I've just been to see a maker of training benches for technical colleges. They want a desktop servo robot arm with five axes and a parallel gripper, which they will screw to the benches they sell. They expect to take 2,000 a year. Students program it from a PC, knock it about, and change a burnt-out drive themselves with screwdrivers, hexagon keys and pliers.

What it has to do:
- Lift 370 g for a few seconds at a time, picked off the bench with the gripper pointing down, anywhere from 150 to 250 mm from the base's axis.
- Cover at least 160 degrees of bench, and cross them with that load within 2 s.
- Grip anything from a sheet of card to a 25 mm block without marking it.
- Keep the base, controller and switches within 250 x 180 mm of bench.
- Weigh no more than 1.1 kg without the mains adapter, since teachers carry several at once.

What it has to fit:
- Their stock adapter, 6 V and 5 A, with a 5.5 x 2.1 mm barrel plug.
- A PC's nine-pin serial port.
- Hobby servos with three-pin plugs at 2.54 mm pitch, which the colleges add for their own projects. They want at least 20 spare outputs.

The controller must keep running when the drives pull the supply down. One switch must take power off all the drives without resetting the controller.

It is used indoors, dry, at room temperature, for a few hours a day in short exercises.

They will pay about 280 euros. That leaves us 190 for parts and assembly, without the adapter. Drives and electronics will eat most of it, so there is little left for special pieces.

---

**What 370 g does to the joints**

The load weighs 3.6 N. With the gripper pointing down, the wrist has to stand over the work, so two links must cover 250 mm and keep some bend. I take 146 mm for the upper arm and 187 mm for the forearm. The hand adds 102 mm from the wrist axis to the middle of the pads.

The elbow works hardest with the forearm level. Load, gripper and wrist come to about 0.55 kg, and 0.55 x 9.81 x 0.187 is 1.0 N m. At 250 mm the shoulder needs about 1.5 N m. With the hand level, the wrist needs 3.6 x 0.102 plus the gripper's own weight, about 0.44 N m.

The budget rules out geared motors with encoders, so I use hobby servos. A stall torque is good for seconds only; about a third can be held for long.

| Axis | Needs, N m | Stall, N m |
|---|---|---|
| Shoulder | 1.5 | 2.42 |
| Elbow | 1.0 | 1.29 |
| Wrist | 0.44 | 0.94 |
| Roll, load 25 mm off the axis | 0.1 | 0.34 |

For the base, the loaded arm at 250 mm has an inertia of about 0.04 kg m². With half of a 0.59 N m stall torque as the mean, it gains 7.4 rad/s², and 160 degrees take 2 x √(2.8/7.4) = 1.2 s.

**Where the elbow's drive sits**

I could put the elbow servo down at the shoulder and work the forearm by a rod. That saves the shoulder 0.11 x 9.81 x 0.146 = 0.16 N m, but a rod loses its leverage towards both ends of a half turn. The servo goes in the joint, and every axis keeps 180 degrees.

With forearm and hand both level, the elbow would need nearly 1.5 N m. A second quarter-scale servo would cover that and cost far more than two springs. So two extension springs, hooked end to end, run behind the upper arm from a lug screw of the shoulder servo to one of the elbow servo. With the forearm level they pull about 4.5 N at 45 mm and give back 0.2 N m. I estimate 1.27 N m is then left for the servo, which is still to be tested.

**Forks, not cantilevers**

A link hung on one servo horn bends the output shaft. Shoulder, elbow and wrist are therefore spanned by forks, with one leg on the horn and the other on an idler. The gripper alone hangs on a bare spline, the roll servo's. With the hand level, the load bends that by 3.6 x 0.046 = 0.17 N m, which I want tested. At shoulder and elbow the idler is a pair of plastic discs on a shoulder screw. A wave washer squeezed from 2 to 1.3 mm presses them with about 8 N, for a little damping. At the wrist it is a small flanged ball bearing.

The upper arm is two identical C brackets, web to web. The driven leg twists the web: with the servo's stall torque of 2.42 N m there, 3T/bt² gives about 76 MPa in a strip of 24 x 2 mm. In 1.5 mm it would be 134 MPa, past yield in shear, with 2.4 times the twist. The upper arm and the forearm's two L connectors are 2 mm; the other brackets are 1.5 mm.

All this is 5052 aluminium, laser-cut, bent and anodised black. Steel of the same thickness would add some 270 g and break the mass limit. At 2,000 a year laser and brake need no tools of their own, and one hole pattern serves all brackets: an 8 mm bore and holes on a 16.7 mm circle. Between the L connectors runs a 12.7 mm tube of 6061 on two turned hubs.

**Keeping the turntable down**

At full load the arm tips the base with 1.5 N m, too much for a servo's own bearing. The turntable runs on five acetal rollers at a radius of 36 mm, let into the deck of a moulded ABS drum. The base servo hangs under that deck, its case 5 mm above the bench, which sets the drum's height of 44 mm.

The spline screw draws the turntable down 0.2 mm so that it bears on every roller. The same screw resists tipping. The nearest tipping line is 36 x cos 36° = 29 mm from the axis, so the screw takes 1.5/0.029 less the loaded arm's weight of 10 N, about 40 N. That goes into the base servo's shaft, and I want it tested.

Drum and turntable are mouldings, because pockets, bosses and the spline socket come out of the mould finished.

**A gripper for card and blocks**

A rack on each jaw would press evenly, but needs fine moulded teeth that mesh on both sides. A crank with two links needs only four headed pins. Each jaw travels 17.3 mm, of which 1.4 mm lies past the point where the pads meet, so card is held too.

The jaws are ABS and the body acetal, which slide dry on each other. A guide bar on each jaw makes its guide 26 mm long. Foam pads protect the work. I estimate at least 10 N on each pad at stall and 3.3 N at the torque the servo can hold. The latter carries 370 g if the friction is above 3.6/(2 x 3.3) = 0.55.

**Two supplies**

If the logic shared the 6 V rail, a stalled shoulder could reset it. The controller runs from a 9 V block instead: 550 mAh at 40 mA lasts nearly 14 hours at best, a few days of lessons. Whether that suits the colleges has to be asked. Each supply has its own toggle switch, and the left one is the stop. Socket, switch, wires and plugs bear 5 A. I leave out a fuse only if the adapter limits its current there, which the buyer has still to confirm; otherwise one goes in.

The board has places for 32 servo outputs. Its processor, regulator, serial driver and terminals aren't in the model yet. It sits with the switches on one polycarbonate plate held by two of the drum's tabs, and the battery lies on a shelf beside the drum.

The leads of wrist, roll and gripper pass through a 2.8 mm gap between each forearm servo and its bracket, lie on the tube under ties, and hang in a bow from elbow to board. Bought extensions make up the length.

**Putting it together**

1. Servo, rollers and pins go into the drum. The shoulder bracket is bolted to the turntable, and that is screwed to the spline.
2. The shoulder servo goes in, then the upper arm's lower fork slides over it. Idler and horn screws enter from outside.
3. The forearm is built on the bench and slid into the upper fork; the wrist follows.
4. The gripper body is screwed to the roll spline through a hole in its front wall, before its own servo fills the channel.
5. Electronics, springs and leads come last. The springs' loops are closed with pliers.

Any servo comes out with screwdriver, hexagon key and pliers, though any ties on its lead have to be cut and replaced. The base servo is the slow one, as its spline screw lies under the shoulder servo and it comes out from below, with the arm off the bench.

**Check against the brief**

- 370 g, gripper down, from 150 to 250 mm: met by calculation for short lifts, 1.0 of 1.29 N m at the elbow and 1.5 of 2.42 at the shoulder. The wrist stands 155 to 253 mm from the shoulder axis; the links span 74 to 333.
- 160 degrees: met, 180. Within 2 s: 1.2 s calculated, to be tested.
- Card to 25 mm: met, 31.8 mm open. Hold on smooth work and marks on soft work: to be tested, with another foam if either fails.
- 250 x 180 mm: met, 192 x 141 over the switch levers.
- 1.1 kg: met, about 880 g estimated.
- Adapter's voltage and plug, separate supplies, drive switch: met. Whether its 5 A are enough for a full lift with several drives loaded at once: to be added up from the servos' currents, then tested. Serial port and 26 spare outputs: connectors drawn, circuit still to be designed.
- Drive changes with the tools named: met, with new cable ties.
- Screwed to the bench: met, four tabs for M3 screws. Students' knocks: not shown; gears and splines need a knock test.
- 190 euros: not costed; quotes for drives, board, moulds and assembly must come before release. Hobby servos, springs in place of a larger elbow servo, untooled sheet and repeated brackets serve it.

Some weak spots remain. Stretched right out, the arm lifts only about 120 g, because the springs then pull against the elbow. Past 60 degrees of forward lean they lie on the upper arm's web and stop helping. For long holds I count on about 100 g, with the upper arm leaning back. With forearm and hand level, 370 g leaves the elbow almost nothing. There are no brakes, so the arm sinks when switched off, even by the stop. That stays open: the buyer must say whether it will do, or shoulder and elbow need brakes. If several servos stall together, the 6 V rail sags and they slow down.

design.py (build123d, millimetres) builds the pieces and their assembly, and ends with product, the parts list, where each made piece names the folder of its shop programs. Its other words: bodies: what moves as one, the first standing still; joins: how the copies of a body hold; joints: a tree, each at 0 in the pose drawn; flexible: thin and springy; loops: pins that close a linkage; springs: their two ends; cables: drawn only; order: each copy with the way it comes from, and how far; show: about six seconds of the product at work; stands: false if it is held, hung or bolted down; mounted: what a wall, door or bench holds; in_place: wound, tied or threaded where it sits; carries: the load of its use; yearly: how many are made in a year; spec: the ratings, loads, sizes and flows of such a product; drives: what moves each axis; tools: tool points with their payload. Part 1 of 3:

FILE: design.py
import math
from collections import namedtuple

from build123d import *

# In each link x points back along the arm, y to the idler side and z up; the horns are on the -y side.

UPPER_ARM = 146
FOREARM = 187.3
YAW, LEAN, DIP, PITCH, ROLL = 40, 32.5, 15.3, 2.7, 44
TRAVEL = 180  # of each servo
PAYLOAD_KG = 0.37
ELBOW_FOLD = 20  # least angle between upper arm and tube

SHEET, THICK_SHEET = 1.5, 2  # the upper arm and the L connectors carry the whole moment and take the thick one; bends have a radius of one thickness
PATTERN_BORE, PATTERN_HOLE, PATTERN_PCD = 8, 2.3, 16.7
CLOSE_HOLE = 2.1  # where two sheets meet; a jig's pins in the two free holes line them up while the screws go in
PILOT_D = PATTERN_BORE - 0.2  # of what is centred in the pattern's bore
LEAD_IN = 0.4  # chamfer of sockets, pilots and guides
STRIP = 24  # width of C brackets and L connectors
M3_HOLE = 3.4
M3_CLOSE = 3.2
WASHER_T, M3_NUT_H, TOOTHED_NUT_H = 0.5, 2.4, 3
SUNK_HEAD = 2.24  # diameters across, ISO 10642

# Servos, about their output; heights count from the underside of the lugs. The seams part the case's covers from its body, and the lead leaves by the boot.
# The splines are Hitec's
Servo = namedtuple("Servo", "length width near down top lug_t over pitch rows collar_d collar spline_d teeth spline horn screw seams boot")
MICRO = Servo(29, 13, 6.5, 19.5, 7.5, 2, 41, 36, (0,), 11, 9.5, 5.8, 24, 12.7, None, 2, (-13.5, -4), (1.2, 3.6, 2.4))
STANDARD = Servo(40.6, 19.8, 10.1, 27, 8.4, 2.5, 53.4, 48.4, (-5.1, 5.1), 13, 9.6, 5.8, 24, 13, 14.3, 2.5, (-21, -4.5), (2.5, 4.6, 3.4))
LARGE = Servo(59, 29, 14.5, 32, 12.5, 3, 77, 68, (-8.5, 8.5), 25, 14, 5.8, 24, 18.2, 19.5, 2.5, (-26, -5), (2.5, 4.6, 3.4))
GIANT = Servo(60, 30, 15, 32, 12.5, 3, 79, 70, (-8.9, 8.9), 25, 14, 8, 15, 18.2, 19.5, 3, (-30, -7.5), (2.5, 4.6, 3.4))
LUG_HOLE = 4.2
SPLINE_DEPTH, SPLINE_PLAY = 0.25, 0.02  # a moulded socket is a light push on its spline, as a horn is
CASE_RIB_PITCH, LABEL_DEPTH = 1.5, 0.2
HORN_D, HORN_T, HORN_PILOT = 24, 2.5, 1.7
LEAD_EXIT = 4  # above the case's bottom

# Drum and turntable
DRUM_FOOT_R, DRUM_TOP_R, DRUM_H, DRUM_WALL = 48.5, 47, 44, 2.5
DECK_BORE = 22.4
TAB_R, TAB_ROOT, TAB_TIP, TAB_T, TAB_HOLE_R = 60, 12, 6.5, 3, 53.5
TAB_ANGLES = (45, -45, 135, -135)  # the first two carry the electronics; on the bench all four are screwed down, these two with longer screws
SINK_D = 6.8
NOTCH_W, NOTCH_H = 8, 11  # the base lead's way out
BOSS_D, BOSS_PILOT = 5.6, 2.3  # for 2.9 tapping screws
ROLLERS, ROLLER_TRACK_R, ROLLER_D, ROLLER_W, ROLLER_CHAMFER = 5, 36, 6, 6, 0.5
PIN_D, PIN_L, ROLLER_BORE = 2, 12, 2.2
TABLE_R, TABLE_T, TABLE_GAP = 46.5, 3.5, 1
TABLE_HOLE_R, TABLE_PILOT_L = 33, 1.3  # the pilot centres the shoulder bracket
RING_D, RING_BORE, RING_T = 21.5, 12, 0.8  # under the turntable's four nuts
TABLE_UNDER = DRUM_H + TABLE_GAP
TABLE_TOP = TABLE_UNDER + TABLE_T
ROLLER_Z = TABLE_UNDER - ROLLER_D / 2
PIN_Z = ROLLER_Z + (ROLLER_BORE - PIN_D) / 2  # the rollers hang on their pins, and the turntable lies on them
BASE_LUG_Z = 32
TABLE_DRAW = 0.2  # the spline screw dishes the turntable by this, so that it bears on all rollers, with about 15 N, however the mouldings fall out
HUB_GAP = 0.3  # between a servo's collar and what sits on its spline

# C brackets
ARM_WIDTH, ARM_CORNER = 65, 9.5
WRIST_WIDTH, WRIST_LENGTH = 50, 46.5
WINDOW_PLAY, LEAD_SLOT = 0.2, 4  # the roll servo's lead passes the web in the slot
DISC_D, FIXED_DISC_T, LEG_DISC_T, DISC_HUB_L = 28, 3, 3.5, 2.5
NUT_POCKET, NUT_POCKET_DEPTH = 4.1, 2.2
CLINCH_D, PIVOT_CLINCH_L, BEARING_CLINCH_L = 4.2, 4, 3  # self-clinching standoffs M3 carry the idlers; their heads sink flush into the plate's inner face
PIVOT_D, PIVOT_L, PIVOT_THREAD_L, PIVOT_PLAY = 4, 8, 5, 0.2  # shoulder screw
PIVOT_WASHER_D, PIVOT_WASHER_T, WAVE_D, WAVE_BORE, WAVE_FREE = 8, 0.2, 5.8, 4.4, 2  # under its head a soft wave spring presses the friction discs together
WAVE_H = PIVOT_CLINCH_L - SHEET + PIVOT_L - FIXED_DISC_T - LEG_DISC_T - DISC_HUB_L - PIVOT_WASHER_T
BEARING_D, BEARING_W, BEARING_FLANGE_D, BEARING_FLANGE_T = 8, 4, 9.5, 0.9  # F693ZZ
BEARING_SEAT, SEAT_LEAD_IN = 7.99, 0.3
ARM_INSIDE = ARM_WIDTH / 2 - THICK_SHEET
WRIST_INSIDE = WRIST_WIDTH / 2 - SHEET
BEARING_FACE = WRIST_WIDTH / 2 + BEARING_FLANGE_T  # the flange lies outside the leg

# Servo brackets: y of the lug tabs' and the back plate's outer faces, the plate's inner face from the axis, how far its ends reach past the lug holes
# and across, and the line and places of its hole patterns
Bracket = namedtuple("Bracket", "servo tab back plate end edge line offsets")
SHOULDER_BRACKET = Bracket(GIANT, GIANT.horn - ARM_INSIDE, ARM_INSIDE - FIXED_DISC_T - LEG_DISC_T, 19, 4.5, 12, 2.5, (-13.5, 13.5))
ELBOW_BRACKET = Bracket(LARGE, LARGE.horn - ARM_INSIDE, ARM_INSIDE - FIXED_DISC_T - LEG_DISC_T, 17.3, 3.5, 12, 3, (-PATTERN_PCD, 0, PATTERN_PCD))
WRIST_BRACKET = Bracket(STANDARD, STANDARD.horn - WRIST_INSIDE, BEARING_FACE - BEARING_W - BEARING_CLINCH_L + SHEET, 12.7, 4.5, 17, 3, (-10.2, 10.2))
TAB_EDGE, RELIEF_W, LIP_BACK = 3.5, 2, 0.5
END_HOLE, END_HOLE_IN, END_HOLE_PITCH = 3.7, 3.6, 10

# Forearm
L_TOP_HOLE, L_HUB_HOLE, L_LEG, L_CORNER = 25, 16.5, 28.5, 8
HUB_D, HUB_T, HUB_SPIGOT_L, HUB_PILOT_L = 22, 3, 11, 1.2
TUBE_D, TUBE_WALL, TUBE_PLAY, CROSS_HOLE_AT = 12.7, 1.2, 0.15, 5
HUB_SPIGOT_D = TUBE_D - 2 * TUBE_WALL - TUBE_PLAY
HUB_LEAD, HUB_BREAK = 0.6, 0.3

# Gripper, about the crank's axis and the roll axis
CRANK_AHEAD = 75  # of the wrist axis
OPENING, SQUEEZE = 31.8, 1.4  # between the open pads; each jaw goes on so far after the pads have met, so that thin work is held
GRIP_HALF, GRIP_TOP, GRIP_DECK, GRIP_BOTTOM = 30, 4.6, 1.6, -8
GRIP_INSIDE, RAIL_FRONT, RAIL_RIB, RIB_H, RAIL_STEP = 10.2, 12.8, 1.4, 1.4, 1.5
GUIDE_X, GUIDE_W, GUIDE_H = 6, 1.2, 2  # two ribs on the deck leave a channel behind the rail and one before the back plate
BAR_L, BAR_ROOT, BAR_PLAY = 14, 1, 0.1  # each jaw's guide bar reaches so far past its face, in a channel of its own
BACK_T, BACK_TOP = 2, 8
EAR_Y, EAR_TOP_Z, EAR_D, EAR_HOLE, EAR_BOSS = 29, 10.5, 5.8, 2.2, 1.5
ACCESS_W, ACCESS_H = 7, 4.6  # the driver reaches the roll screw through it
HUB_WALL, HUB_FLOOR, ROLL_SEAT_D, SPLINE_SEAT_D = 1.6, 1.5, 4.4, 5.4
JAW_TIP, JAW_KNEE, JAW_TAIL, JAW_TIP_T, JAW_T, JAW_TOP, JAW_BOTTOM = -40, -17, 4, 3, 12, 9.2, -10.5
JAW_WALL, JAW_CUT = 2, ((-5.6, 0), (-3, 3.5), (3, 3.5), (5.6, 0))  # the cut clears the crank's hub
INSERT_X, INSERT_D, INSERT_L, INSERT_TOP = (-31, -21.5), 3, 3, 5.2
PAD_L, PAD_H, PAD_T, PAD_CORNER = 25.5, 18.5, 3, 0.5
CRANK_D, CRANK_T, CRANK_R, CRANK_OPEN = 24.4, 3, 9.5, 8
LINK, LINK_W, LINK_T, LINK_BOW = 17.6, 6.6, 2.4, 4.8
LINK_BORE, LINK_SEAT_D, LINK_SEAT_DEPTH, LINK_FLOAT = 3.2, 4.7, 1.1, 0.1  # the pins' heads lie sunk in the link
LINK_PIN_D, LINK_HEAD_D, LINK_HEAD_H, KNURL_D, KNURL_L = 3, 4.4, 0.9, 2.2, 2.9
KNURL_HOLE = KNURL_D - 0.03  # the knurl's crests stand 0.1 above its diameter and cut into the ABS
LINK_PIN_L, LINK_PIN_BREAK = LINK_T - LINK_SEAT_DEPTH + 2 * LINK_FLOAT, 0.3
PLAY = 0.2  # between moulded pieces that slide
MOULDED_GRIP = 0.08  # of a moulded seat on a metal piece
DRAFT = 0.6

# Electronics
CARRIER_FROM, CARRIER_TO, CARRIER_W, CARRIER_T, CARRIER_CORNER = 32, 143, 84, 3, 3
SHELF_FROM, SHELF_TO, SHELF_Y = -20, 40, 83  # the carrier reaches behind the drum for the logic battery
BATTERY_W, BATTERY_D, BATTERY_H, BATTERY_CASE, BATTERY_PITCH, BATTERY_STUD, BATTERY_SOCKET = 26.5, 17.5, 48.5, 46.2, 12.7, 5.8, 8.6  # 6LR61 of IEC 60086
HOLDER_L, HOLDER_W, HOLDER_H, HOLDER_FLOOR, HOLDER_END, HOLDER_SCREWS, HOLDER_AT = 54, 30, 20, 1.5, 2, 30, (10, 66)
CONTACT_D, CONTACT_T, CONTACT_RIVET = 8, 0.8, 3
PANEL_FROM, PANEL_TO, PANEL_Y, PANEL_H, PANEL_FOOT = 42.5, 82.5, -40.5, 20.5, 25
PANEL_SCREWS = ((57, -20), (75, -20))
SWITCH_X, SOCKET_X, CONTROL_Z = (49.5, 61), 74, 16.5
SWITCH_D, SOCKET_D, SWITCH_TILT = 6, 8, 12.5
BOARD_X, BOARD_W, BOARD_L, BOARD_T, BOARD_HOLE, BOARD_HOLE_IN = 113, 58.4, 76.2, 1.6, 3.2, 3.8
STANDOFF_L = 10
PITCH_254 = 2.54
BANK_X, BANK_Y, BANK_GROUPS = 22.7, 21, 4  # servo headers: signal inside, supply in the middle, ground outside
HEADER_BASE, HEADER_PIN, HEADER_PIN_L, HEADER_TAIL, HEADER_HOLE = 2.5, 0.64, 6, 3, 1
BAUD_AT, BANK_LINK_AT, JUMPER_H = (-19.1, -29.4), (-4.3, 25.8), 6.5  # two headers of 2 x 2 pins, each with two jumpers
TERMINAL_X, TERMINAL_Y, TERMINAL_PITCH = (-14, 0, 14), 33.5, 3.5  # servo bank 1, logic, servo bank 2
SERIAL_PINS_IN, SERIAL_PITCH, SERIAL_ROWS, SERIAL_POSTS, SERIAL_POST_HOLE = 9.12, 2.77, 2.84, 25, 3.2  # DE-9 socket, IEC 60807-3
SERIAL_W, SERIAL_H, SERIAL_DEPTH, SERIAL_NOSE = 30.8, 12.5, 12.3, 6.2
PLUG_L, PLUG_W, PLUG_T = 14, 7.6, 2.5
TERMINAL_MOUTH, TERMINAL_Z = 38, 4.6
CORE_D, POWER_WIRE_D, LOGIC_WIRE_D, TWIST = 1.2, 2.2, 1.4, 15
LEAD_W = 3 * CORE_D
TIE_W, TIE_T, TIE_HEAD, TIE_IN, BUNDLE_ANGLE = 2.5, 0.8, 3.4, 9.5, 60
TUBE_PLUG_ANGLE, TUBE_PLUG_Z = 125, 38  # where the grip and roll leads meet their extensions, under the tube's far side
CARRIER_TOP = TAB_T + CARRIER_T
BOARD_Z = CARRIER_TOP + STANDOFF_L

# Springs
SPRING_D, SPRING_WIRE, SPRING_COILS, SPRING_FREE, SPRING_TENSION = 6.4, 0.65, 54, 46, 2.5  # wire, free length and initial tension in N
EYE_L, EYE_T, EYE_D, EYE_END_D, EYE_ANGLES = 7.5, 0.8, 2.4, 4.6, (40, 195)  # the eyes on the two anchor screws


def middle(servo):
    return servo.length / 2 - servo.near


def lug_holes(servo):
    """Front pair first, each from -y to +y."""
    return [(middle(servo) + end * servo.pitch / 2, row) for end in (-1, 1) for row in servo.rows]


def pattern_x(bracket):
    return [middle(bracket.servo) + offset for offset in bracket.offsets]


def board_holes():
    return [(sx * (BOARD_W / 2 - BOARD_HOLE_IN), sy * (BOARD_L / 2 - BOARD_HOLE_IN)) for sx in (-1, 1) for sy in (-1, 1)]


def channel_y(channel):
    """Each bank has four groups of four channels, one pitch apart."""
    return BANK_Y - PITCH_254 * (channel + channel // 4)


def header_places():
    return [(side * BANK_X, channel_y(4 * k) - 1.5 * PITCH_254) for side in (-1, 1) for k in range(BANK_GROUPS)]


def holder_holes():
    return [(HOLDER_AT[0] + side * HOLDER_SCREWS / 2, HOLDER_AT[1]) for side in (-1, 1)]


def serial_pins():
    """Pins 1 to 9 about the middle of the two rows."""
    return [(SERIAL_PITCH * (2 - k), SERIAL_ROWS / 2) for k in range(5)] + [(SERIAL_PITCH * (1.5 - k), -SERIAL_ROWS / 2) for k in range(4)]


def polar(r, angle):
    return r * math.cos(math.radians(angle)), r * math.sin(math.radians(angle))


def slope(height):
    """How far a moulded wall leans in over that height."""
    return height * math.tan(math.radians(DRAFT))


# Forearm chain: the tube runs between the two L connectors
ELBOW_L = (pattern_x(ELBOW_BRACKET)[0], ELBOW_BRACKET.line, ELBOW_BRACKET.plate + SHEET + THICK_SHEET)
WRIST_L = (pattern_x(WRIST_BRACKET)[1], WRIST_BRACKET.line, WRIST_BRACKET.plate + SHEET + THICK_SHEET)
WRIST_RISE = ELBOW_L[2] - WRIST_L[2]
WRIST_RUN = math.sqrt(FOREARM**2 - WRIST_RISE**2)
TUBE_L = round(WRIST_RUN + ELBOW_L[0] - WRIST_L[0] - 2 * (L_TOP_HOLE + HUB_T), 1)
WRIST_RUN = TUBE_L - ELBOW_L[0] + WRIST_L[0] + 2 * (L_TOP_HOLE + HUB_T)

# Gripper chain
GRIP_LUG_Z = GRIP_TOP - GRIP_DECK - STANDARD.top
ROLL_LUG_X = CRANK_AHEAD - WRIST_LENGTH
LINK_Z = JAW_TOP + LINK_FLOAT
CRANK_Z = LINK_Z + LINK_T + LINK_FLOAT
CRANK_PIN = polar(CRANK_R, 90 - CRANK_OPEN)
JAW_PIN = CRANK_PIN[1] + math.sqrt(LINK**2 - CRANK_PIN[0] ** 2)
JAW_Y = OPENING / 2 + PAD_T
JAW_STROKE = OPENING / 2 + SQUEEZE
PIN_SHUT = JAW_PIN - JAW_STROKE
CRANK_SHUT = math.degrees(math.acos((CRANK_R**2 + PIN_SHUT**2 - LINK**2) / (2 * CRANK_R * PIN_SHUT))) - CRANK_OPEN
LINK_ANGLE = math.degrees(math.atan2(JAW_PIN - CRANK_PIN[1], -CRANK_PIN[0]))

# Frames of the links
BASE = Location()
TURRET = Rot(0, 0, YAW)
SHOULDER = TURRET * Pos(-pattern_x(SHOULDER_BRACKET)[0], -SHOULDER_BRACKET.line, TABLE_TOP + SHEET + SHOULDER_BRACKET.plate)
ARM = SHOULDER * Rot(0, LEAN, 0)
ARM_TOP = ARM * Pos(0, 0, UPPER_ARM)
ELBOW = ARM_TOP * Rot(0, -LEAN - DIP, 0)
FORE_END = ELBOW * Pos(-WRIST_RUN, 0, WRIST_RISE)
WRIST = FORE_END * Rot(0, DIP + PITCH, 0)
ROLL_AXIS = WRIST * Pos(-WRIST_LENGTH, middle(MICRO), 0)
HAND = ROLL_AXIS * Pos(-ROLL_LUG_X, 0, 0) * Rot(ROLL, 0, 0)
CRANK = HAND * Rot(0, 0, -CRANK_OPEN)
BOARD = Pos(BOARD_X, 0, BOARD_Z)
UP, DOWN, NEAR, FAR, FRONT, BACK = (0, 0, 1), (0, 0, -1), (0, -1, 0), (0, 1, 0), (-1, 0, 0), (1, 0, 0)
ON_FLOOR = (Align.CENTER, Align.CENTER, Align.MIN)
HANGING = (Align.CENTER, Align.CENTER, Align.MAX)
FLIP = Rot(180, 0, 0)


def spot(frame, *point):
    return (frame * Pos(*point)).position


def way(frame, direction):
    return spot(frame, *direction) - frame.position


def facing(frame, point, direction):
    """A place in a link with its z along that direction."""
    return frame * Plane(point, z_dir=direction).location


def servo_seat(frame, bracket):
    return frame * Pos(0, bracket.tab, 0) * Rot(90, 0, 0)


BASE_SERVO = Pos(0, 0, BASE_LUG_Z)
SHOULDER_SERVO = servo_seat(SHOULDER, SHOULDER_BRACKET)
ELBOW_SERVO = servo_seat(ELBOW, ELBOW_BRACKET)
WRIST_SERVO = servo_seat(FORE_END, WRIST_BRACKET)
ROLL_SERVO = ROLL_AXIS * Plane((0, 0, 0), x_dir=NEAR, z_dir=FRONT).location
GRIP_SERVO = HAND * Pos(0, 0, GRIP_LUG_Z) * Rot(0, 0, 90)
CONNECTORS = (ELBOW * Pos(*ELBOW_L), FORE_END * Pos(*WRIST_L) * Rot(0, 0, 180))
HUBS = [place * Pos(-L_TOP_HOLE, 0, -L_HUB_HOLE) * Rot(0, -90, 0) for place in CONNECTORS]
TUBE = HUBS[0] * Pos(0, 0, HUB_T)
EYES = [seat * Pos(*lug_holes(servo)[k], -SHEET - TOOTHED_NUT_H - EYE_T) * Rot(0, 0, 90 - angle) for seat, servo, k, angle in zip((SHOULDER_SERVO, ELBOW_SERVO), (GIANT, LARGE), (3, 2), EYE_ANGLES)]
SPRING_FOOT, SPRING_HEAD = [spot(eye, EYE_L + (EYE_D - SPRING_WIRE) / 2, 0, EYE_T / 2) for eye in EYES]
SPRING_L = round(((SPRING_HEAD - SPRING_FOOT).length - SPRING_WIRE) / 2, 1)


# Sketches that several pieces share

def spline_section(servo, play=0.0):
    """The servo's output spline: Hitec 24 teeth on 5.8, or 15 teeth on 8."""
    tip, step = servo.spline_d / 2 + play, 180 / servo.teeth
    with BuildSketch() as section:
        Polygon(*[polar(tip - SPLINE_DEPTH * (k % 2), k * step) for k in range(2 * servo.teeth)], align=None)
    return section.sketch


def spline_socket(servo):
    """What a hub leaves free for the spline, with a lead-in at the mouth; in the servo's coordinates."""
    mouth, tip, teeth = servo.collar + HUB_GAP, servo.spline_d / 2, spline_section(servo, SPLINE_PLAY)
    with BuildPart() as socket:
        with BuildSketch(Plane.XY.offset(mouth)):
            add(teeth)
        extrude(amount=servo.spline - mouth)
        with Locations((0, 0, mouth)):
            Cone(tip + LEAD_IN, tip - LEAD_IN, 2 * LEAD_IN, align=ON_FLOOR)
    return socket.part


def hole_pattern(hole=CLOSE_HOLE):
    with BuildSketch() as holes:
        Circle(PATTERN_BORE / 2)
        with PolarLocations(PATTERN_PCD / 2, 4):
            Circle(hole / 2)
    return holes.sketch


def bent_section(outside, sheet=SHEET):
    """The sheet's section along its outer corners; the metal lies to the left of their run."""
    points = [Vector(p) for p in outside]
    lefts = [Vector(a.Y - b.Y, b.X - a.X).normalized() for a, b in zip(points, points[1:])]
    mitres = [lefts[0], *[(a + b) / (1 + a.dot(b)) for a, b in zip(lefts, lefts[1:])], lefts[-1]]
    inside = [p + m * sheet for p, m in zip(points, mitres)]
    with BuildSketch() as section:
        Polygon(*points, *inside[::-1], align=None)
        for corners, radius in ((inside, sheet), (points, 2 * sheet)):
            fillet([v for v in section.vertices() if any((Vector(v) - p).length < 0.01 for p in corners[1:-1])], radius)
    return section.sketch


# Base

def roller_pockets():
    """Window for each roller and the snug slot for its pin, open from above"""
    with BuildPart() as pockets:
        with PolarLocations(ROLLER_TRACK_R, ROLLERS, start_angle=180):
            with Locations((0, 0, DRUM_H)):
                Box(ROLLER_W + 3 * PLAY, ROLLER_D + 1, DRUM_H - PIN_Z + PIN_D / 2, align=HANGING)
                Box(PIN_L + 2 * PLAY, PIN_D - MOULDED_GRIP, DRUM_H - PIN_Z, align=HANGING)
            with Locations((0, 0, PIN_Z)):
                Cylinder((PIN_D - MOULDED_GRIP) / 2, PIN_L + 2 * PLAY, rotation=(0, 90, 0))
    return pockets.part


def make_drum():
    deck = DRUM_H - DRUM_WALL
    lug_top = BASE_LUG_Z + STANDARD.lug_t
    deck_r = DRUM_FOOT_R - DRUM_WALL - (DRUM_FOOT_R - DRUM_TOP_R) * deck / DRUM_H
    pockets = roller_pockets()
    with BuildPart() as drum:
        with BuildSketch(Plane.XZ) as wall:
            Polygon((DRUM_FOOT_R - DRUM_WALL, 0), (DRUM_FOOT_R, 0), (DRUM_TOP_R, DRUM_H), (DECK_BORE / 2, DRUM_H), (DECK_BORE / 2, deck), (deck_r, deck), align=None)
            fillet(wall.vertices().filter_by(lambda v: v.X > DECK_BORE and v.Y > deck - 1), 0.8)
        revolve(axis=Axis.Z)
        with BuildSketch() as tabs:
            with Locations(*[Rot(0, 0, angle) for angle in TAB_ANGLES]):
                root = DRUM_FOOT_R - 1.5
                Polygon((root, -TAB_ROOT / 2), (TAB_R, -TAB_TIP / 2), (TAB_R, TAB_TIP / 2), (root, TAB_ROOT / 2), align=None)
            fillet(tabs.vertices().filter_by(lambda v: math.hypot(v.X, v.Y) > TAB_HOLE_R), 1.5)
            with Locations(*[polar(TAB_HOLE_R, angle) for angle in TAB_ANGLES]):
                Circle(M3_HOLE / 2, mode=Mode.SUBTRACT)
        extrude(amount=TAB_T)
        with Locations(*[polar(TAB_HOLE_R, angle) for angle in TAB_ANGLES[:2]]):
            Cone(SINK_D / 2, M3_HOLE / 2, (SINK_D - M3_HOLE) / 2, align=ON_FLOOR, mode=Mode.SUBTRACT)
        with BuildSketch(Plane.YZ.offset(DRUM_TOP_R - 2 * DRUM_WALL)) as notch:
            Trapezoid(NOTCH_W + 1, NOTCH_H, 86, align=(Align.CENTER, Align.MIN))
            fillet(notch.vertices().group_by(Axis.Y)[-1], 2)
        extrude(amount=4 * DRUM_WALL, mode=Mode.SUBTRACT)
        with BuildSketch(Plane.XY.offset(deck)):  # troughs under the pins
            with PolarLocations(ROLLER_TRACK_R, ROLLERS, start_angle=180):
                RectangleRounded(PIN_L + 3.2, PIN_D + 3.2, 1)
        extrude(amount=-2)
        add(pockets, mode=Mode.SUBTRACT)
        with BuildSketch(Plane.XY.offset(deck)):  # clear under the rollers
            with PolarLocations(ROLLER_TRACK_R, ROLLERS, start_angle=180):
                Rectangle(ROLLER_W + 3 * PLAY, ROLLER_D + 1)
        extrude(amount=-3, mode=Mode.SUBTRACT)
        with Locations(*[(x, y, lug_top) for x, y in lug_holes(STANDARD)]):  # the servo hangs on these
            Cone(BOSS_D / 2, BOSS_D / 2 + slope(deck - lug_top), deck - lug_top, align=ON_FLOOR)
            Cylinder(BOSS_PILOT / 2, 7.6, align=ON_FLOOR, mode=Mode.SUBTRACT)
    return drum.part


def make_roller():
    """Turns on its pin under the turntable"""
    with BuildPart() as roller:
        with BuildSketch(Plane.XZ) as section:
            with Locations((ROLLER_BORE / 2, 0)):
                Rectangle((ROLLER_D - ROLLER_BORE) / 2, ROLLER_W, align=(Align.MIN, Align.CENTER))
            chamfer(section.vertices().group_by(Axis.X)[-1], ROLLER_CHAMFER)
        revolve(axis=Axis.Z)
    return roller.part


def make_turntable():
    """Its underside lies on z = 0."""
    lug_z, pilot_top = BASE_LUG_Z + TABLE_DRAW - TABLE_UNDER, TABLE_T + TABLE_PILOT_L
    seat_depth = pilot_top - lug_z - STANDARD.spline - HUB_FLOOR
    socket = spline_socket(STANDARD)
    with BuildPart() as table:
        Cone(TABLE_R, TABLE_R - 2 * slope(TABLE_T), TABLE_T, align=ON_FLOOR)
        fillet(table.edges().group_by(Axis.Z)[-1], 0.6)
        Cylinder(PILOT_D / 2, pilot_top, align=ON_FLOOR)
        chamfer(table.edges().group_by(Axis.Z)[-1], LEAD_IN)
        with BuildSketch():  # hub
            Circle(STANDARD.spline_d / 2 + HUB_WALL + 0.5)
        extrude(amount=lug_z + STANDARD.collar + HUB_GAP, taper=2 * DRAFT)
        fillet(table.edges().filter_by(GeomType.CIRCLE).filter_by_position(Axis.Z, 0, 0).sort_by(SortBy.RADIUS)[0], 0.8)
        with Locations((0, 0, lug_z)):
            add(socket, mode=Mode.SUBTRACT)
        with Locations((0, 0, pilot_top)):
            Cone(SPLINE_SEAT_D / 2, SPLINE_SEAT_D / 2 + 2 * slope(seat_depth), seat_depth, align=HANGING, mode=Mode.SUBTRACT)
            Hole(STANDARD.screw / 2 + 0.1)
            for r in (PATTERN_PCD / 2, TABLE_HOLE_R):
                with PolarLocations(r, 4):
                    Hole(PATTERN_HOLE / 2)
    return table.part


def make_backing_ring():
    """Spreads the pull of the shoulder bracket's four nuts over the turntable's underside"""
    with BuildPart() as ring:
        Cylinder(RING_D / 2, RING_T, align=ON_FLOOR)
        Hole(RING_BORE / 2)
        with PolarLocations(PATTERN_PCD / 2, 4):
            Hole(PATTERN_HOLE / 2)
    return ring.part


# Brackets

def servo_bracket(bracket, side):
    """A channel round a servo that lies on its side: the plate (above it for side 1, below for -1), two lug tabs between which the case is located, and the back plate for the idler's standoff."""
    servo, mid = bracket.servo, middle(bracket.servo)
    outer, bend = bracket.plate + SHEET, 2 * SHEET
    half, back_half, tab_in = servo.pitch / 2 + bracket.end, servo.length / 2 + 0.5, servo.length / 2 + WINDOW_PLAY
    tab_low, back_low = servo.rows[0] - TAB_EDGE, -servo.width / 2 - 1
    corners = [(bracket.back, back_low), (bracket.back, outer), (bracket.tab, outer), (bracket.tab, tab_low)]
    section = bent_section([(y, side * z) for y, z in corners][::side])
    pattern = hole_pattern()
    with BuildPart() as part:
        with BuildSketch(Plane.YZ.offset(mid)):
            add(section)
        extrude(amount=half, both=True)
        with BuildSketch(Plane.XY) as plan:
            with Locations((mid, bracket.tab - 1)):
                Rectangle(2 * half, bracket.edge - bracket.tab + 1, align=(Align.CENTER, Align.MIN))
                fillet(plan.vertices().group_by(Axis.Y)[-1], 2)
                Rectangle(2 * back_half, bracket.back - bracket.tab + 2, align=(Align.CENTER, Align.MIN))
            with Locations(*[(mid + end * (tab_in - RELIEF_W / 2), bracket.tab) for end in (-1, 1)]):
                SlotCenterToCenter(2 * bend, RELIEF_W, rotation=90, mode=Mode.SUBTRACT)
        extrude(amount=2 * outer, both=True, mode=Mode.INTERSECT)
        with BuildSketch(Plane.XZ.offset(-bracket.tab)):  # the flat lip between the tabs
            with Locations((mid, 0)):
                Rectangle(2 * tab_in, 2 * outer + 2)
        extrude(amount=-bend, mode=Mode.SUBTRACT)
        with Locations((mid, bracket.tab + (LIP_BACK + bend) / 2, side * (outer - SHEET / 2))):
            Box(2 * (tab_in - RELIEF_W), bend - LIP_BACK, SHEET)
        upright = part.edges().filter_by(Axis.Y)
        fillet([e for e in upright if abs(side * e.center().Z - tab_low) < 0.01 and e.center().Y < bracket.tab + SHEET], 2)
        upright = part.edges().filter_by(Axis.Y)
        fillet([e for e in upright if abs(side * e.center().Z - back_low) < 0.01 and e.center().Y > bracket.back - SHEET], 4)
        with BuildSketch(Plane.XY):
            with Locations(*[(x, bracket.line) for x in pattern_x(bracket)]):
                add(pattern)
            with Locations((mid, (bracket.tab + bend + 1 + bracket.edge) / 2)):
                with GridLocations(2 * (half - END_HOLE_IN), END_HOLE_PITCH, 2, 2):
                    Circle(END_HOLE / 2)
        extrude(amount=side * outer, mode=Mode.SUBTRACT)
        with BuildSketch(Plane.XZ.offset(-bracket.tab)):
            with Locations(*lug_holes(servo)):
                Circle(M3_HOLE / 2)
        extrude(amount=-SHEET, mode=Mode.SUBTRACT)
        with BuildSketch(Plane.XZ.offset(-bracket.back)):
            Circle(CLINCH_D / 2)
        extrude(amount=SHEET, mode=Mode.SUBTRACT)
    return part.part


def make_shoulder_bracket():
    return servo_bracket(SHOULDER_BRACKET, -1)


def make_elbow_bracket():
    return servo_bracket(ELBOW_BRACKET, 1)


def make_wrist_bracket():
    return servo_bracket(WRIST_BRACKET, 1)


def c_bracket(corners, sheet):
    """A strip bent through the corners (y, z) of its +y half, with round ends and the hole pattern about the y axis."""
    section = bent_section([*corners, *[(-y, z) for y, z in corners[::-1]]], sheet)
    pattern = hole_pattern(PATTERN_HOLE)
    half, length = corners[0][0], corners[-1][1]
    with BuildPart() as bracket:
        with BuildSketch(Plane.YZ):
            add(section)
        extrude(amount=STRIP / 2, both=True)
        with BuildSketch(Plane.XZ):
            Circle(STRIP / 2)
            Rectangle(STRIP, length, align=(Align.CENTER, Align.MIN))
            add(pattern, mode=Mode.SUBTRACT)
        extrude(amount=half, both=True, mode=Mode.INTERSECT)
    return bracket.part


def make_arm_bracket():
    half, length = ARM_WIDTH / 2, UPPER_ARM / 2
    blank, pattern = c_bracket([(half, -STRIP), (half, length - ARM_CORNER), (half - ARM_CORNER, length)], THICK_SHEET), hole_pattern()
    with BuildPart() as bracket:
        add(blank)
        with BuildSketch(Plane.XY.offset(length)):
            add(pattern)
        extrude(amount=-THICK_SHEET, mode=Mode.SUBTRACT)
    return bracket.part


def make_roll_bracket():
    """The wrist's C bracket; the roll servo stands through its web."""
    blank = c_bracket([(WRIST_WIDTH / 2, -STRIP), (WRIST_WIDTH / 2, WRIST_LENGTH)], SHEET)
    with BuildPart() as bracket:
        add(blank)
        with BuildSketch(Plane.XZ.offset(-WRIST_INSIDE)):  # the bearing's seat
            Circle(PATTERN_BORE / 2 + 1)
            Circle(BEARING_SEAT / 2, mode=Mode.SUBTRACT)
        extrude(amount=-SHEET)
        with Locations(Plane((0, WRIST_WIDTH / 2, 0), z_dir=FAR)):
            Cone(BEARING_SEAT / 2, BEARING_SEAT / 2 + SEAT_LEAD_IN, SEAT_LEAD_IN, align=HANGING, mode=Mode.SUBTRACT)
        with BuildSketch(Plane.XY.offset(WRIST_LENGTH)):
            RectangleRounded(MICRO.width + 2 * WINDOW_PLAY, MICRO.length + 2 * WINDOW_PLAY, 0.8)
            with Locations((0, -MICRO.pitch / 2)):
                Circle(M3_HOLE / 2)
            with Locations((0, MICRO.pitch / 4)):  # at the lead's end the lug hole is open to the window
                SlotCenterToCenter(MICRO.pitch / 2, LEAD_SLOT, rotation=90)
        extrude(amount=-SHEET, mode=Mode.SUBTRACT)
    return bracket.part


def make_l_connector():
    """The origin is the middle of the top leg's hole pattern, on its outer face."""
    section = bent_section([(STRIP, 0), (-L_TOP_HOLE, 0), (-L_TOP_HOLE, -L_LEG)], THICK_SHEET)
    pattern = hole_pattern()
    with BuildPart() as connector:
        with BuildSketch(Plane.XZ):
            add(section)
        extrude(amount=STRIP / 2, both=True)
        fillet(connector.edges().filter_by(Axis.X).group_by(Axis.Z)[0], L_CORNER)
        with BuildSketch():
            Circle(STRIP / 2)
            Rectangle(L_TOP_HOLE, STRIP, align=(Align.MAX, Align.CENTER))
            add(pattern, mode=Mode.SUBTRACT)
        extrude(amount=-L_LEG, mode=Mode.INTERSECT)
        with BuildSketch(Plane.YZ.offset(-L_TOP_HOLE)):
            with Locations((0, -L_HUB_HOLE)):
                add(pattern)
        extrude(amount=THICK_SHEET, mode=Mode.SUBTRACT)
    return connector.part


def make_fixed_disc():
    """Centred on the idler's standoff and taped to the servo bracket's back plate."""
    with BuildPart() as disc:
        Cylinder(DISC_D / 2, FIXED_DISC_T, align=ON_FLOOR)
        Hole(CLINCH_D / 2 + 0.1)
    return disc.part


def make_leg_disc():
    """Screwed to the C bracket's far leg, with its hub in the leg's bore; it turns on the pivot screw and rubs on the fixed disc."""
    with BuildPart() as disc:
        Cone(DISC_D / 2, DISC_D / 2 - 2 * slope(LEG_DISC_T), LEG_DISC_T, align=ON_FLOOR)
        Cylinder(PILOT_D / 2, LEG_DISC_T + DISC_HUB_L, align=ON_FLOOR)
        Hole((PIVOT_D + PIVOT_PLAY) / 2)
        chamfer(disc.edges().group_by(Axis.Z)[-1], LEAD_IN)
        with BuildSketch():  # the nuts lie under the rubbing face and need no spanner
            with GridLocations(0, PATTERN_PCD, 1, 2):
                RegularPolygon(NUT_POCKET / 2, 6, major_radius=False)
        extrude(amount=NUT_POCKET_DEPTH, mode=Mode.SUBTRACT)
        with GridLocations(0, PATTERN_PCD, 1, 2):
            Hole(PATTERN_HOLE / 2)
    return disc.part


# Forearm

def make_hub():
    with BuildPart() as hub:
        Cylinder(HUB_D / 2, HUB_T, align=ON_FLOOR)
        chamfer(hub.edges().filter_by(GeomType.CIRCLE), HUB_BREAK)
        Cylinder(HUB_SPIGOT_D / 2, HUB_T + HUB_SPIGOT_L, align=ON_FLOOR)
        chamfer(hub.edges().group_by(Axis.Z)[-1], HUB_LEAD)
        Cylinder(PILOT_D / 2, HUB_PILOT_L, align=HANGING)
        chamfer(hub.edges().group_by(Axis.Z)[0], HUB_BREAK)
        with PolarLocations(PATTERN_PCD / 2, 4):
            Hole(1)  # M2
        with Locations((0, 0, HUB_T + CROSS_HOLE_AT)):
            Cylinder(1.5, TUBE_D, rotation=(90, 0, 0), mode=Mode.SUBTRACT)  # M3
    return hub.part


def make_tube():
    with BuildPart() as tube:
        with BuildSketch():
            Circle(TUBE_D / 2)
            Circle(TUBE_D / 2 - TUBE_WALL, mode=Mode.SUBTRACT)
        extrude(amount=TUBE_L)
        with Locations(*[Plane((0, 0, z), z_dir=FAR) for z in (CROSS_HOLE_AT, TUBE_L - CROSS_HOLE_AT)]):  # in the far wall
            Cylinder(M3_CLOSE / 2, TUBE_D, align=ON_FLOOR, mode=Mode.SUBTRACT)
    return tube.part


def make_spring_eye():
    """Clamped between the two nuts of an anchor screw; it holds the spring's loop clear of the servo"""
    with BuildPart() as eye:
        with BuildSketch():
            lean = math.degrees(math.asin((M3_CLOSE + 2 * SHEET - EYE_END_D) / 2 / EYE_L))
            (ax, ay), (bx, by) = polar(M3_CLOSE / 2 + SHEET, 90 - lean), polar(EYE_END_D / 2, 90 - lean)
            Polygon((ax, -ay), (EYE_L + bx, -by), (EYE_L + bx, by), (ax, ay), align=None)
            for x, outer, hole in ((0, M3_CLOSE + 2 * SHEET, M3_CLOSE), (EYE_L, EYE_END_D, EYE_D)):
                with Locations((x, 0)):
                    Circle(outer / 2)
                    Circle(hole / 2, mode=Mode.SUBTRACT)
        extrude(amount=EYE_T)
    return eye.part


def make_spring():
    with BuildPart() as spring:
        with BuildSketch():
            Circle(SPRING_D / 2)
            Circle(SPRING_D / 2 - SPRING_WIRE, mode=Mode.SUBTRACT)
        extrude(amount=SPRING_L)
    return spring.part


# Gripper

def back_plate_face():
    """The front of the gripper's back plate as (x, z), from below upward; it leans away from the deck both ways."""
    low, high, deck = GRIP_BOTTOM - EAR_D, EAR_TOP_Z + EAR_D, GRIP_TOP - GRIP_DECK
    return [(GRIP_INSIDE + slope(deck - low), low), (GRIP_INSIDE, deck), (GRIP_INSIDE, GRIP_TOP), (GRIP_INSIDE + slope(high - GRIP_TOP), high)]


def rail_inside():
    """The inside of the front wall as (x, z), from its lip up to the deck."""
    lip, step, deck = RAIL_RIB - RAIL_FRONT - 0.1, GRIP_BOTTOM + RAIL_STEP, GRIP_TOP - GRIP_DECK
    return [(lip, GRIP_BOTTOM), (lip, step), (-GRIP_INSIDE - slope(deck - step), step), (-GRIP_INSIDE, deck)]


def make_gripper_body():
    deck, rib_top, back = GRIP_TOP - GRIP_DECK, GRIP_TOP + RIB_H, GRIP_INSIDE + BACK_T
    lip = RAIL_RIB - RAIL_FRONT
    lug_top = GRIP_LUG_Z + STANDARD.lug_t
    hub_end, spline_top = ROLL_LUG_X - MICRO.collar - HUB_GAP, ROLL_LUG_X - MICRO.spline
    ears = [(side * EAR_Y, z) for side in (-1, 1) for z in (EAR_TOP_Z, GRIP_BOTTOM)]
    face, socket = back_plate_face(), spline_socket(MICRO)
    with BuildPart() as back_plate:
        with BuildSketch(Plane.YZ.offset(GRIP_INSIDE)):
            with Locations((0, GRIP_BOTTOM)):
                Rectangle(2 * GRIP_HALF, BACK_TOP - GRIP_BOTTOM, align=(Align.CENTER, Align.MIN))
            with Locations(*[(side * (EAR_Y - 1), BACK_TOP) for side in (-1, 1)]):
                Rectangle(2 * (GRIP_HALF - EAR_Y + 1), 4)
            with Locations(*ears):
                Circle(EAR_D / 2)
        extrude(amount=BACK_T)
        with BuildSketch(Plane.XZ):
            Polygon(*face, (0, face[-1][1]), (0, face[0][1]), align=None)
        extrude(amount=2 * GRIP_HALF, both=True, mode=Mode.SUBTRACT)
        with BuildSketch(Plane.YZ.offset(back)):
            with Locations(*ears):
                Circle(EAR_D / 2 - 0.2)
        extrude(amount=EAR_BOSS, taper=5)
        with BuildSketch(Plane.YZ.offset(back)):
            Circle(MICRO.spline_d / 2 + HUB_WALL + 0.2)
        extrude(amount=hub_end - back, taper=2 * DRAFT)
    with BuildPart() as body:
        with BuildSketch(Plane.XZ):  # the deck, and the front wall that is the jaws' rail
            Polygon((GRIP_INSIDE, GRIP_TOP), (lip, GRIP_TOP), (lip, rib_top), (slope(rib_top - GRIP_BOTTOM) - RAIL_FRONT, rib_top), (-RAIL_FRONT, GRIP_BOTTOM),
                    *rail_inside(), (GRIP_INSIDE, deck), align=None)
        extrude(amount=GRIP_HALF, both=True)
        with BuildSketch(Plane.YZ):
            with Locations((0, GRIP_BOTTOM)):
                Trapezoid(2 * GRIP_HALF, rib_top - GRIP_BOTTOM, 90 - DRAFT, align=(Align.CENTER, Align.MIN))
        extrude(amount=RAIL_FRONT, both=True, mode=Mode.INTERSECT)
        chamfer([e for e in body.edges() if abs(e.center().Y) > GRIP_HALF - 1 and e.center().X < lip - 1 and e.length > -GRIP_BOTTOM], LEAD_IN)
        add(back_plate.part)
        with Locations(*[(-row, x, lug_top) for x, row in lug_holes(STANDARD)[:2]]):  # the servo's bosses
            Cone(BOSS_D / 2, BOSS_D / 2 + slope(deck - lug_top), deck - lug_top, align=ON_FLOOR)
            Cylinder(BOSS_PILOT / 2, deck - lug_top + 0.2, align=ON_FLOOR, mode=Mode.SUBTRACT)
        with Locations((0, 0, deck)):
            Cylinder(STANDARD.collar_d / 2 + PLAY, GRIP_DECK, align=ON_FLOOR, mode=Mode.SUBTRACT)
        with BuildSketch(Plane.XY.offset(GRIP_TOP)) as guides:
            with GridLocations(2 * GUIDE_X - GUIDE_W, 0, 2, 1):
                Rectangle(GUIDE_W, 2 * (GRIP_HALF - LEAD_IN))
            chamfer(guides.vertices(), LEAD_IN)
        extrude(amount=GUIDE_H)
        with BuildSketch(Plane.YZ):
            SlotOverall(ACCESS_W, ACCESS_H)
        extrude(amount=-RAIL_FRONT, mode=Mode.SUBTRACT)
        with Locations(Plane((ROLL_LUG_X, 0, 0), x_dir=NEAR, z_dir=FRONT)):  # socket for the roll servo
            add(socket, mode=Mode.SUBTRACT)
        with Locations(Plane((GRIP_INSIDE, 0, 0), z_dir=FRONT)):
            CounterBoreHole(MICRO.screw / 2 + 0.1, ROLL_SEAT_D / 2, spline_top - HUB_FLOOR - GRIP_INSIDE, depth=hub_end - GRIP_INSIDE)
        with BuildSketch(Plane.YZ.offset(GRIP_INSIDE)):
            with Locations(*ears):
                Circle(EAR_HOLE / 2)
        extrude(amount=BACK_T + EAR_BOSS, mode=Mode.SUBTRACT)
    return body.part


def guide_bar(side):
    """Front, back and top of a jaw's guide bar. The left jaw's (side -1) runs behind the rail and passes under the right jaw; the right jaw's runs before the back plate."""
    if side < 0:
        return RAIL_RIB - RAIL_FRONT + BAR_PLAY, -GUIDE_X - BAR_PLAY, GRIP_TOP + GUIDE_H + PLAY
    return GUIDE_X + BAR_PLAY, GRIP_INSIDE - BAR_PLAY, JAW_TOP


def jaw_section(side):
    """A jaw seen along the rail, as (x, z): it hooks under the rail's lip, and lies on the deck astride the guide ribs."""
    front, lip, hook_lip = -RAIL_FRONT - PLAY, RAIL_RIB - RAIL_FRONT + BAR_PLAY, RAIL_RIB - RAIL_FRONT + PLAY - 0.1
    under, groove, low = GRIP_TOP + BAR_PLAY, GRIP_TOP + RIB_H + BAR_PLAY, GRIP_BOTTOM - PLAY
    hook_x, hook_z = -STANDARD.width / 2 - PLAY, low + RAIL_STEP
    inner, outer, over = GUIDE_X - GUIDE_W - PLAY, GUIDE_X + BAR_PLAY, GRIP_TOP + GUIDE_H + 2 * PLAY
    tail, grooves = (JAW_TAIL, [(-outer, -inner)]) if side < 0 else (guide_bar(side)[1], [(lip - 3 * BAR_PLAY, -inner), (inner, outer)])
    with BuildSketch() as section:
        Polygon((JAW_TIP, JAW_BOTTOM), (hook_x, JAW_BOTTOM), (hook_x, hook_z), (hook_lip, hook_z), (hook_lip, low), (front, low), (front, groove),
                (lip, groove), (lip, under), (tail, under), (tail, JAW_TOP), (JAW_TIP, JAW_TOP), align=None)
        for start, end in grooves:
            with Locations((start, GRIP_TOP)):
                Rectangle(end - start, over - GRIP_TOP, align=(Align.MIN, Align.MIN), mode=Mode.SUBTRACT)
    return section.sketch


def jaw(side):
    """The face that carries the pad lies on y = 0; the jaw lies toward y of that side, and its guide bar points the other way."""
    outward, mid_z = (0, side, 0), (JAW_TOP + JAW_BOTTOM) / 2
    pocket_from, pocket_to = JAW_TIP + 2 * JAW_WALL, -RAIL_FRONT - PLAY - JAW_WALL
    section, (bar_from, bar_to, bar_top) = jaw_section(side), guide_bar(side)
    with BuildPart() as part:
        with BuildSketch(Plane.XZ):
            add(section)
        extrude(amount=JAW_T, dir=outward, taper=DRAFT)
        with BuildSketch(Plane.XZ):
            with Locations((bar_from, GRIP_TOP + BAR_PLAY)):
                Rectangle(bar_to - bar_from, bar_top - GRIP_TOP - BAR_PLAY, align=(Align.MIN, Align.MIN))
        extrude(amount=BAR_L, dir=(0, -side, 0), taper=DRAFT)
        chamfer(part.edges().group_by(Axis.Y)[0 if side > 0 else -1], LEAD_IN)
        if side < 0:
            with BuildSketch(Plane.YZ.offset(bar_from + PLAY)):  # the low bar is rounded into the jaw
                with Locations((0, bar_top - PLAY)):
                    Rectangle(BAR_ROOT, BAR_ROOT + PLAY, align=(Align.MIN, Align.MIN))
                with Locations((BAR_ROOT, bar_top + BAR_ROOT)):
                    Circle(BAR_ROOT, mode=Mode.SUBTRACT)
            extrude(amount=bar_to - bar_from - 2 * PLAY)
        with BuildSketch():
            for outline in (((JAW_TIP, JAW_TIP_T), (JAW_KNEE, JAW_T), (JAW_TIP, JAW_T)), JAW_CUT):
                Polygon(*[(x, side * y) for x, y in outline], align=None)
            with Locations((0, side * (JAW_PIN - JAW_Y))):
                Circle(KNURL_HOLE / 2)
        extrude(amount=JAW_T, both=True, mode=Mode.SUBTRACT)
        with BuildSketch(Plane.XZ.offset(-side * JAW_T)):
            with Locations(((pocket_from + pocket_to) / 2, mid_z)):
                RectangleRounded(pocket_to - pocket_from, JAW_TOP - JAW_BOTTOM - 2 * JAW_WALL, 1)
        extrude(amount=JAW_T - JAW_WALL, dir=(0, -side, 0), taper=DRAFT, mode=Mode.SUBTRACT)
        with Locations(*[Plane((x, side * INSERT_TOP, mid_z), z_dir=outward) for x in INSERT_X]):
            Cone(INSERT_D, INSERT_D - 0.2, INSERT_TOP - JAW_WALL, align=HANGING)
            Cylinder((INSERT_D - MOULDED_GRIP) / 2, INSERT_L + 0.6, align=HANGING, mode=Mode.SUBTRACT)
    return part.part


def make_left_jaw():
    return jaw(-1)


def make_right_jaw():
    return jaw(1)


def make_pad():
    with BuildPart() as pad:
        with BuildSketch():
            RectangleRounded(PAD_L, PAD_H, PAD_CORNER)
        extrude(amount=PAD_T)
    return pad.part

def make_crank():
    """The disc's underside lies on z = 0."""
    lug_z = GRIP_LUG_Z - CRANK_Z
    seat_depth = CRANK_T - lug_z - STANDARD.spline - HUB_FLOOR
    socket = spline_socket(STANDARD)
    with BuildPart() as crank:
        Cylinder(CRANK_D / 2, CRANK_T, align=ON_FLOOR)
        fillet(crank.edges().group_by(Axis.Z)[-1], 0.5)
        with BuildSketch():  # hub
            Circle(STANDARD.spline_d / 2 + HUB_WALL)
        extrude(amount=lug_z + STANDARD.collar + HUB_GAP, taper=DRAFT)
        fillet(crank.edges().filter_by(GeomType.CIRCLE).filter_by_position(Axis.Z, 0, 0).sort_by(SortBy.RADIUS)[0], 0.4)
        with Locations((0, 0, lug_z)):
            add(socket, mode=Mode.SUBTRACT)
        with Locations((0, 0, CRANK_T)):
            Cone(SPLINE_SEAT_D / 2, SPLINE_SEAT_D / 2 + 2 * slope(seat_depth), seat_depth, align=HANGING, mode=Mode.SUBTRACT)
            Hole(STANDARD.screw / 2 + 0.1)
            with GridLocations(0, 2 * CRANK_R, 1, 2):
                Hole(KNURL_HOLE / 2)
    return crank.part


def make_link():
    """Bowed to pass the crank's hub. It hangs under the crank on one headed pin, and another holds it down on the jaw."""
    with BuildPart() as link:
        with BuildSketch():
            SlotArc(Edge.make_three_point_arc((0, 0), (LINK / 2, -LINK_BOW), (LINK, 0)), LINK_W)
        extrude(amount=LINK_T)
        with Locations(Plane((0, 0, 0), z_dir=DOWN), Plane((LINK, 0, LINK_T))):
            CounterBoreHole(LINK_BORE / 2, LINK_SEAT_D / 2, LINK_SEAT_DEPTH)
    return link.part


def make_link_pin():
    """Its knurl is pressed into the crank or a jaw until the shoulder, on z = 0, seats; the link turns under the head"""
    with BuildPart() as pin:
        with Locations((0, 0, LINK_PIN_L)):
            Cylinder(LINK_HEAD_D / 2, LINK_HEAD_H, align=ON_FLOOR)
        fillet(pin.edges().group_by(Axis.Z)[-1], LINK_PIN_BREAK)
        Cylinder(LINK_PIN_D / 2, LINK_PIN_L, align=ON_FLOOR)
        Cylinder(KNURL_D / 2, KNURL_L, align=HANGING)
        chamfer(pin.edges().group_by(Axis.Z)[0], LINK_PIN_BREAK)
    return pin.part


# Electronics

def make_carrier():
    with BuildPart() as carrier:
        with BuildSketch() as plan:
            with Locations((CARRIER_FROM, 0)):
                Rectangle(CARRIER_TO - CARRIER_FROM, CARRIER_W, align=(Align.MIN, Align.CENTER))
            with Locations((SHELF_FROM, 0)):
                Rectangle(SHELF_TO - SHELF_FROM, SHELF_Y, align=(Align.MIN, Align.MIN))
            Circle(DRUM_FOOT_R + 0.5, mode=Mode.SUBTRACT)
            fillet(plan.vertices().filter_by(lambda v: v.X > SHELF_TO - 1 or v.Y > SHELF_Y - 1), CARRIER_CORNER)
            fillet(plan.vertices().filter_by(lambda v: abs(v.X - SHELF_FROM) < 0.01 and v.Y < DRUM_FOOT_R or abs(v.X - CARRIER_FROM) < 0.01), 1.5)
            with Locations(*holder_holes()):
                Circle(PATTERN_HOLE / 2, mode=Mode.SUBTRACT)
            with Locations(*[polar(TAB_HOLE_R, angle) for angle in TAB_ANGLES[:2]], *PANEL_SCREWS, *[(BOARD_X + x, y) for x, y in board_holes()]):
                Circle(M3_CLOSE / 2, mode=Mode.SUBTRACT)
        extrude(amount=CARRIER_T)
    return carrier.part


def make_switch_panel():
    """Its foot lies on z = 0."""
    section = bent_section([(PANEL_Y, PANEL_H), (PANEL_Y, 0), (PANEL_Y + PANEL_FOOT, 0)])
    foot_end = PANEL_Y + PANEL_FOOT
    with BuildPart() as panel:
        with BuildSketch(Plane.YZ.offset(PANEL_FROM)):
            add(section)
        extrude(amount=PANEL_TO - PANEL_FROM)
        fillet(panel.edges().filter_by(Axis.Y).group_by(Axis.Z)[-1], 3)
        with BuildSketch():  # the foot clears the drum
            Polygon((PANEL_FROM, foot_end - 14), (PANEL_FROM + 8, foot_end), (PANEL_FROM, foot_end), align=None)
            with Locations(*PANEL_SCREWS):
                Circle(M3_HOLE / 2)
        extrude(amount=SHEET, mode=Mode.SUBTRACT)
        with BuildSketch(Plane.XZ.offset(-PANEL_Y)):
            with Locations(*[(x, CONTROL_Z - CARRIER_TOP) for x in SWITCH_X]):
                Circle(SWITCH_D / 2 + 0.1)
            with Locations((SOCKET_X, CONTROL_Z - CARRIER_TOP)):
                Circle(SOCKET_D / 2 + 0.1)
        extrude(amount=-SHEET, mode=Mode.SUBTRACT)
    return panel.part


def make_board():
    with BuildPart() as board:
        Box(BOARD_W, BOARD_L, BOARD_T, align=ON_FLOOR)
        with Locations(*board_holes()):
            Hole(BOARD_HOLE / 2)
        with BuildSketch():
            with Locations(*header_places()):
                with GridLocations(PITCH_254, PITCH_254, 3, 4):
                    Circle(HEADER_HOLE / 2)
            with Locations(BAUD_AT, BANK_LINK_AT):
                with GridLocations(PITCH_254, PITCH_254, 2, 2):
                    Circle(HEADER_HOLE / 2)
            with Locations((0, SERIAL_PINS_IN - BOARD_L / 2)):
                with Locations(*serial_pins()):
                    Circle(HEADER_HOLE / 2)
                with GridLocations(SERIAL_POSTS, 0, 2, 1):
                    Circle(SERIAL_POST_HOLE / 2)
        extrude(amount=BOARD_T, mode=Mode.SUBTRACT)
    return board.part


# Bought units

def servo_case(servo):
    mid, far_end, drop = middle(servo), servo.length - servo.near, (servo.top - servo.lug_t) / 2
    step = (servo.collar - servo.top) / 2
    with BuildPart() as case:
        with Locations((mid, 0, -servo.down)):
            Box(servo.length, servo.width, servo.down + servo.top, align=ON_FLOOR)
        fillet(case.edges().filter_by(Axis.Z), servo.width / 12)
        chamfer(case.edges().group_by(Axis.Z)[-1] + case.edges().group_by(Axis.Z)[0], 0.6)
        with BuildSketch(Plane.XZ):  # the top cover slopes down over the motor
            Polygon((far_end, servo.top - drop), (far_end, servo.top), (far_end - 1.4 * drop, servo.top), align=None)
        extrude(amount=servo.width, both=True, mode=Mode.SUBTRACT)
        if servo in (LARGE, GIANT):
            with BuildSketch(Plane.XY.offset(servo.lug_t)):  # and is round about the output gear
                Rectangle(servo.near, servo.width, align=(Align.MAX, Align.CENTER))
                Circle(servo.near - 0.2, mode=Mode.SUBTRACT)
            extrude(amount=servo.top, mode=Mode.SUBTRACT)
        label_from = servo.collar_d / 2 + (5 if servo is MICRO else 1.5)
        with BuildSketch(Plane.XY.offset(servo.top)):  # recess for the label
            with Locations((label_from, 0)):
                RectangleRounded(far_end - 1.4 * drop - label_from - 1, servo.width - 4, 0.8, align=(Align.MIN, Align.CENTER))
        extrude(amount=-LABEL_DEPTH, mode=Mode.SUBTRACT)
        for z in servo.seams:  # between bottom cover, body and top cover
            with BuildSketch(Plane.XY.offset(z)):
                with Locations((mid, 0)):
                    Rectangle(servo.length + 1, servo.width + 1)
                    RectangleRounded(servo.length - 0.5, servo.width - 0.5, servo.width / 12, mode=Mode.SUBTRACT)
            extrude(amount=0.3, mode=Mode.SUBTRACT)
        if servo is GIANT:  # ribs along both sides of the body
            count = round((servo.seams[1] - servo.seams[0]) / CASE_RIB_PITCH)
            with Locations(*[(mid, side * servo.width / 2, servo.seams[0] + k * CASE_RIB_PITCH) for side in (-1, 1) for k in range(1, count)]):
                Box(servo.length, 0.6, 0.6, mode=Mode.SUBTRACT)
        with BuildSketch():
            with Locations((mid, 0)):
                RectangleRounded(servo.over, servo.width - 2, 2.5)
            with Locations(*lug_holes(servo)):
                Circle(LUG_HOLE / 2, mode=Mode.SUBTRACT)
        extrude(amount=servo.lug_t)
        if servo is MICRO:
            with Locations((servo.collar_d / 2 + 1, 0, servo.top)):  # boss over the third gear
                Cone(2.8, 2.4, step, align=ON_FLOOR)
        else:
            with BuildSketch(Plane.XZ):  # gussets between the lug holes
                with Locations((mid, servo.lug_t)):
                    Trapezoid(servo.over - 1, 3, 30, align=(Align.CENTER, Align.MIN))
            extrude(amount=0.6, both=True)
        with Locations((-servo.near, 0, LEAD_EXIT - servo.down)):  # the lead's boot
            Box(*servo.boot, align=(Align.MAX, Align.CENTER, Align.CENTER))
        for k, d in enumerate((servo.collar_d, 0.8 * servo.collar_d)):  # stepped collar
            with Locations((0, 0, servo.top + k * step)):
                Cone(d / 2, d / 2 - 0.3, step, align=ON_FLOOR)
        with Locations((0, 0, servo.collar)):
            Cylinder(servo.spline_d / 2 + 0.05, 4, align=HANGING, mode=Mode.SUBTRACT)
        with Locations((mid, 0, -servo.down)):  # the four case screws, sunk in the bottom cover
            with GridLocations(servo.length - 5.5, servo.width - 5.5, 2, 2):
                Cylinder(1.7, 1.2, align=ON_FLOOR, mode=Mode.SUBTRACT)
                with Locations((0, 0, 0.2)):
                    Cone(1.1, 1.5, 1, align=ON_FLOOR)
                    Box(1.6, 0.4, 0.6, align=ON_FLOOR, mode=Mode.SUBTRACT)
                    Box(0.4, 1.6, 0.6, align=ON_FLOOR, mode=Mode.SUBTRACT)
    return case.part


def servo_output(servo):
    teeth, tip = spline_section(servo), servo.spline_d / 2
    with BuildPart() as output:
        with Locations((0, 0, servo.collar)):
            Cylinder(tip, 3.95, align=HANGING)
        with BuildSketch(Plane.XY.offset(servo.collar)):
            add(teeth)
        extrude(amount=servo.spline - servo.collar)
        with BuildSketch(Plane.XZ):  # the teeth are chamfered at the end
            Polygon((tip - LEAD_IN, servo.spline), (tip + LEAD_IN, servo.spline - 2 * LEAD_IN), (tip + LEAD_IN, servo.spline), align=None)
        revolve(axis=Axis.Z, mode=Mode.SUBTRACT)
        with Locations((0, 0, servo.spline)):
            Cylinder(servo.screw / 2, 6, align=HANGING, mode=Mode.SUBTRACT)
    return output.part


def servo_horn(servo):
    socket = spline_socket(servo)
    with BuildPart() as horn:
        with Locations((0, 0, servo.horn)):
            Cylinder(HORN_D / 2, HORN_T, align=HANGING)
            Cylinder(servo.spline_d / 2 + HUB_WALL, servo.horn - servo.collar - HUB_GAP, align=HANGING)
            Hole(servo.screw / 2 + 0.1)
            with PolarLocations(PATTERN_PCD / 2, 4):
                Hole(HORN_PILOT / 2)
        add(socket, mode=Mode.SUBTRACT)
    return horn.part


def make_screw(d, length, head_d, head_h, socket=None, dome=0.0, point=0.0):
    """The head bears on z = 0. With socket: a hexagon socket of that size, else a cross recess."""
    with BuildPart() as screw:
        Cylinder(head_d / 2, head_h, align=ON_FLOOR)
        fillet(screw.edges().group_by(Axis.Z)[-1], dome or 0.1 * d)
        Cylinder(d / 2, length, align=HANGING)
        chamfer(screw.edges().group_by(Axis.Z)[0], point or 0.12 * d)
        with BuildSketch(Plane.XY.offset(head_h)):
            if socket:
                RegularPolygon(socket / 2, 6, major_radius=False)
            else:
                Rectangle(0.5 * head_d, 0.12 * head_d)
                Rectangle(0.12 * head_d, 0.5 * head_d)
        extrude(amount=-0.55 * head_h, mode=Mode.SUBTRACT)
    return screw.part


def make_sunk_screw(d, length):
    with BuildPart() as screw:
        Cone(d / 2, SUNK_HEAD * d / 2, (SUNK_HEAD - 1) * d / 2, align=HANGING)
        Cylinder(d / 2, length, align=HANGING)
        with BuildSketch():
            RegularPolygon(d / 3, 6, major_radius=False)
        extrude(amount=-0.37 * d, mode=Mode.SUBTRACT)
    return screw.part


def make_pivot_screw():
    """Shoulder screw; its shoulder seats on z = 0."""
    head = make_screw(PIVOT_D, PIVOT_L / 2, 7, 3, socket=2)
    with BuildPart() as screw:
        with Locations((0, 0, PIVOT_L)):
            add(head)
        Cylinder(PIVOT_D / 2, PIVOT_L, align=ON_FLOOR)
        Cylinder(1.5, PIVOT_THREAD_L, align=HANGING)  # M3
        chamfer(screw.edges().group_by(Axis.Z)[0], LEAD_IN)
    return screw.part


def make_nut(d, flats, height, collar=0.0):
    with BuildPart() as nut:
        Cylinder(flats / math.sqrt(3) + 0.01, height, align=ON_FLOOR)
        chamfer(nut.edges().filter_by(GeomType.CIRCLE), 0.06 * flats)
        with BuildSketch():
            RegularPolygon(flats / 2, 6, major_radius=False)
        extrude(amount=height, mode=Mode.INTERSECT)
        if collar:
            with Locations((0, 0, height)):
                Cone(0.47 * flats, 0.4 * flats, collar, align=ON_FLOOR)
        Hole(d / 2)
    return nut.part
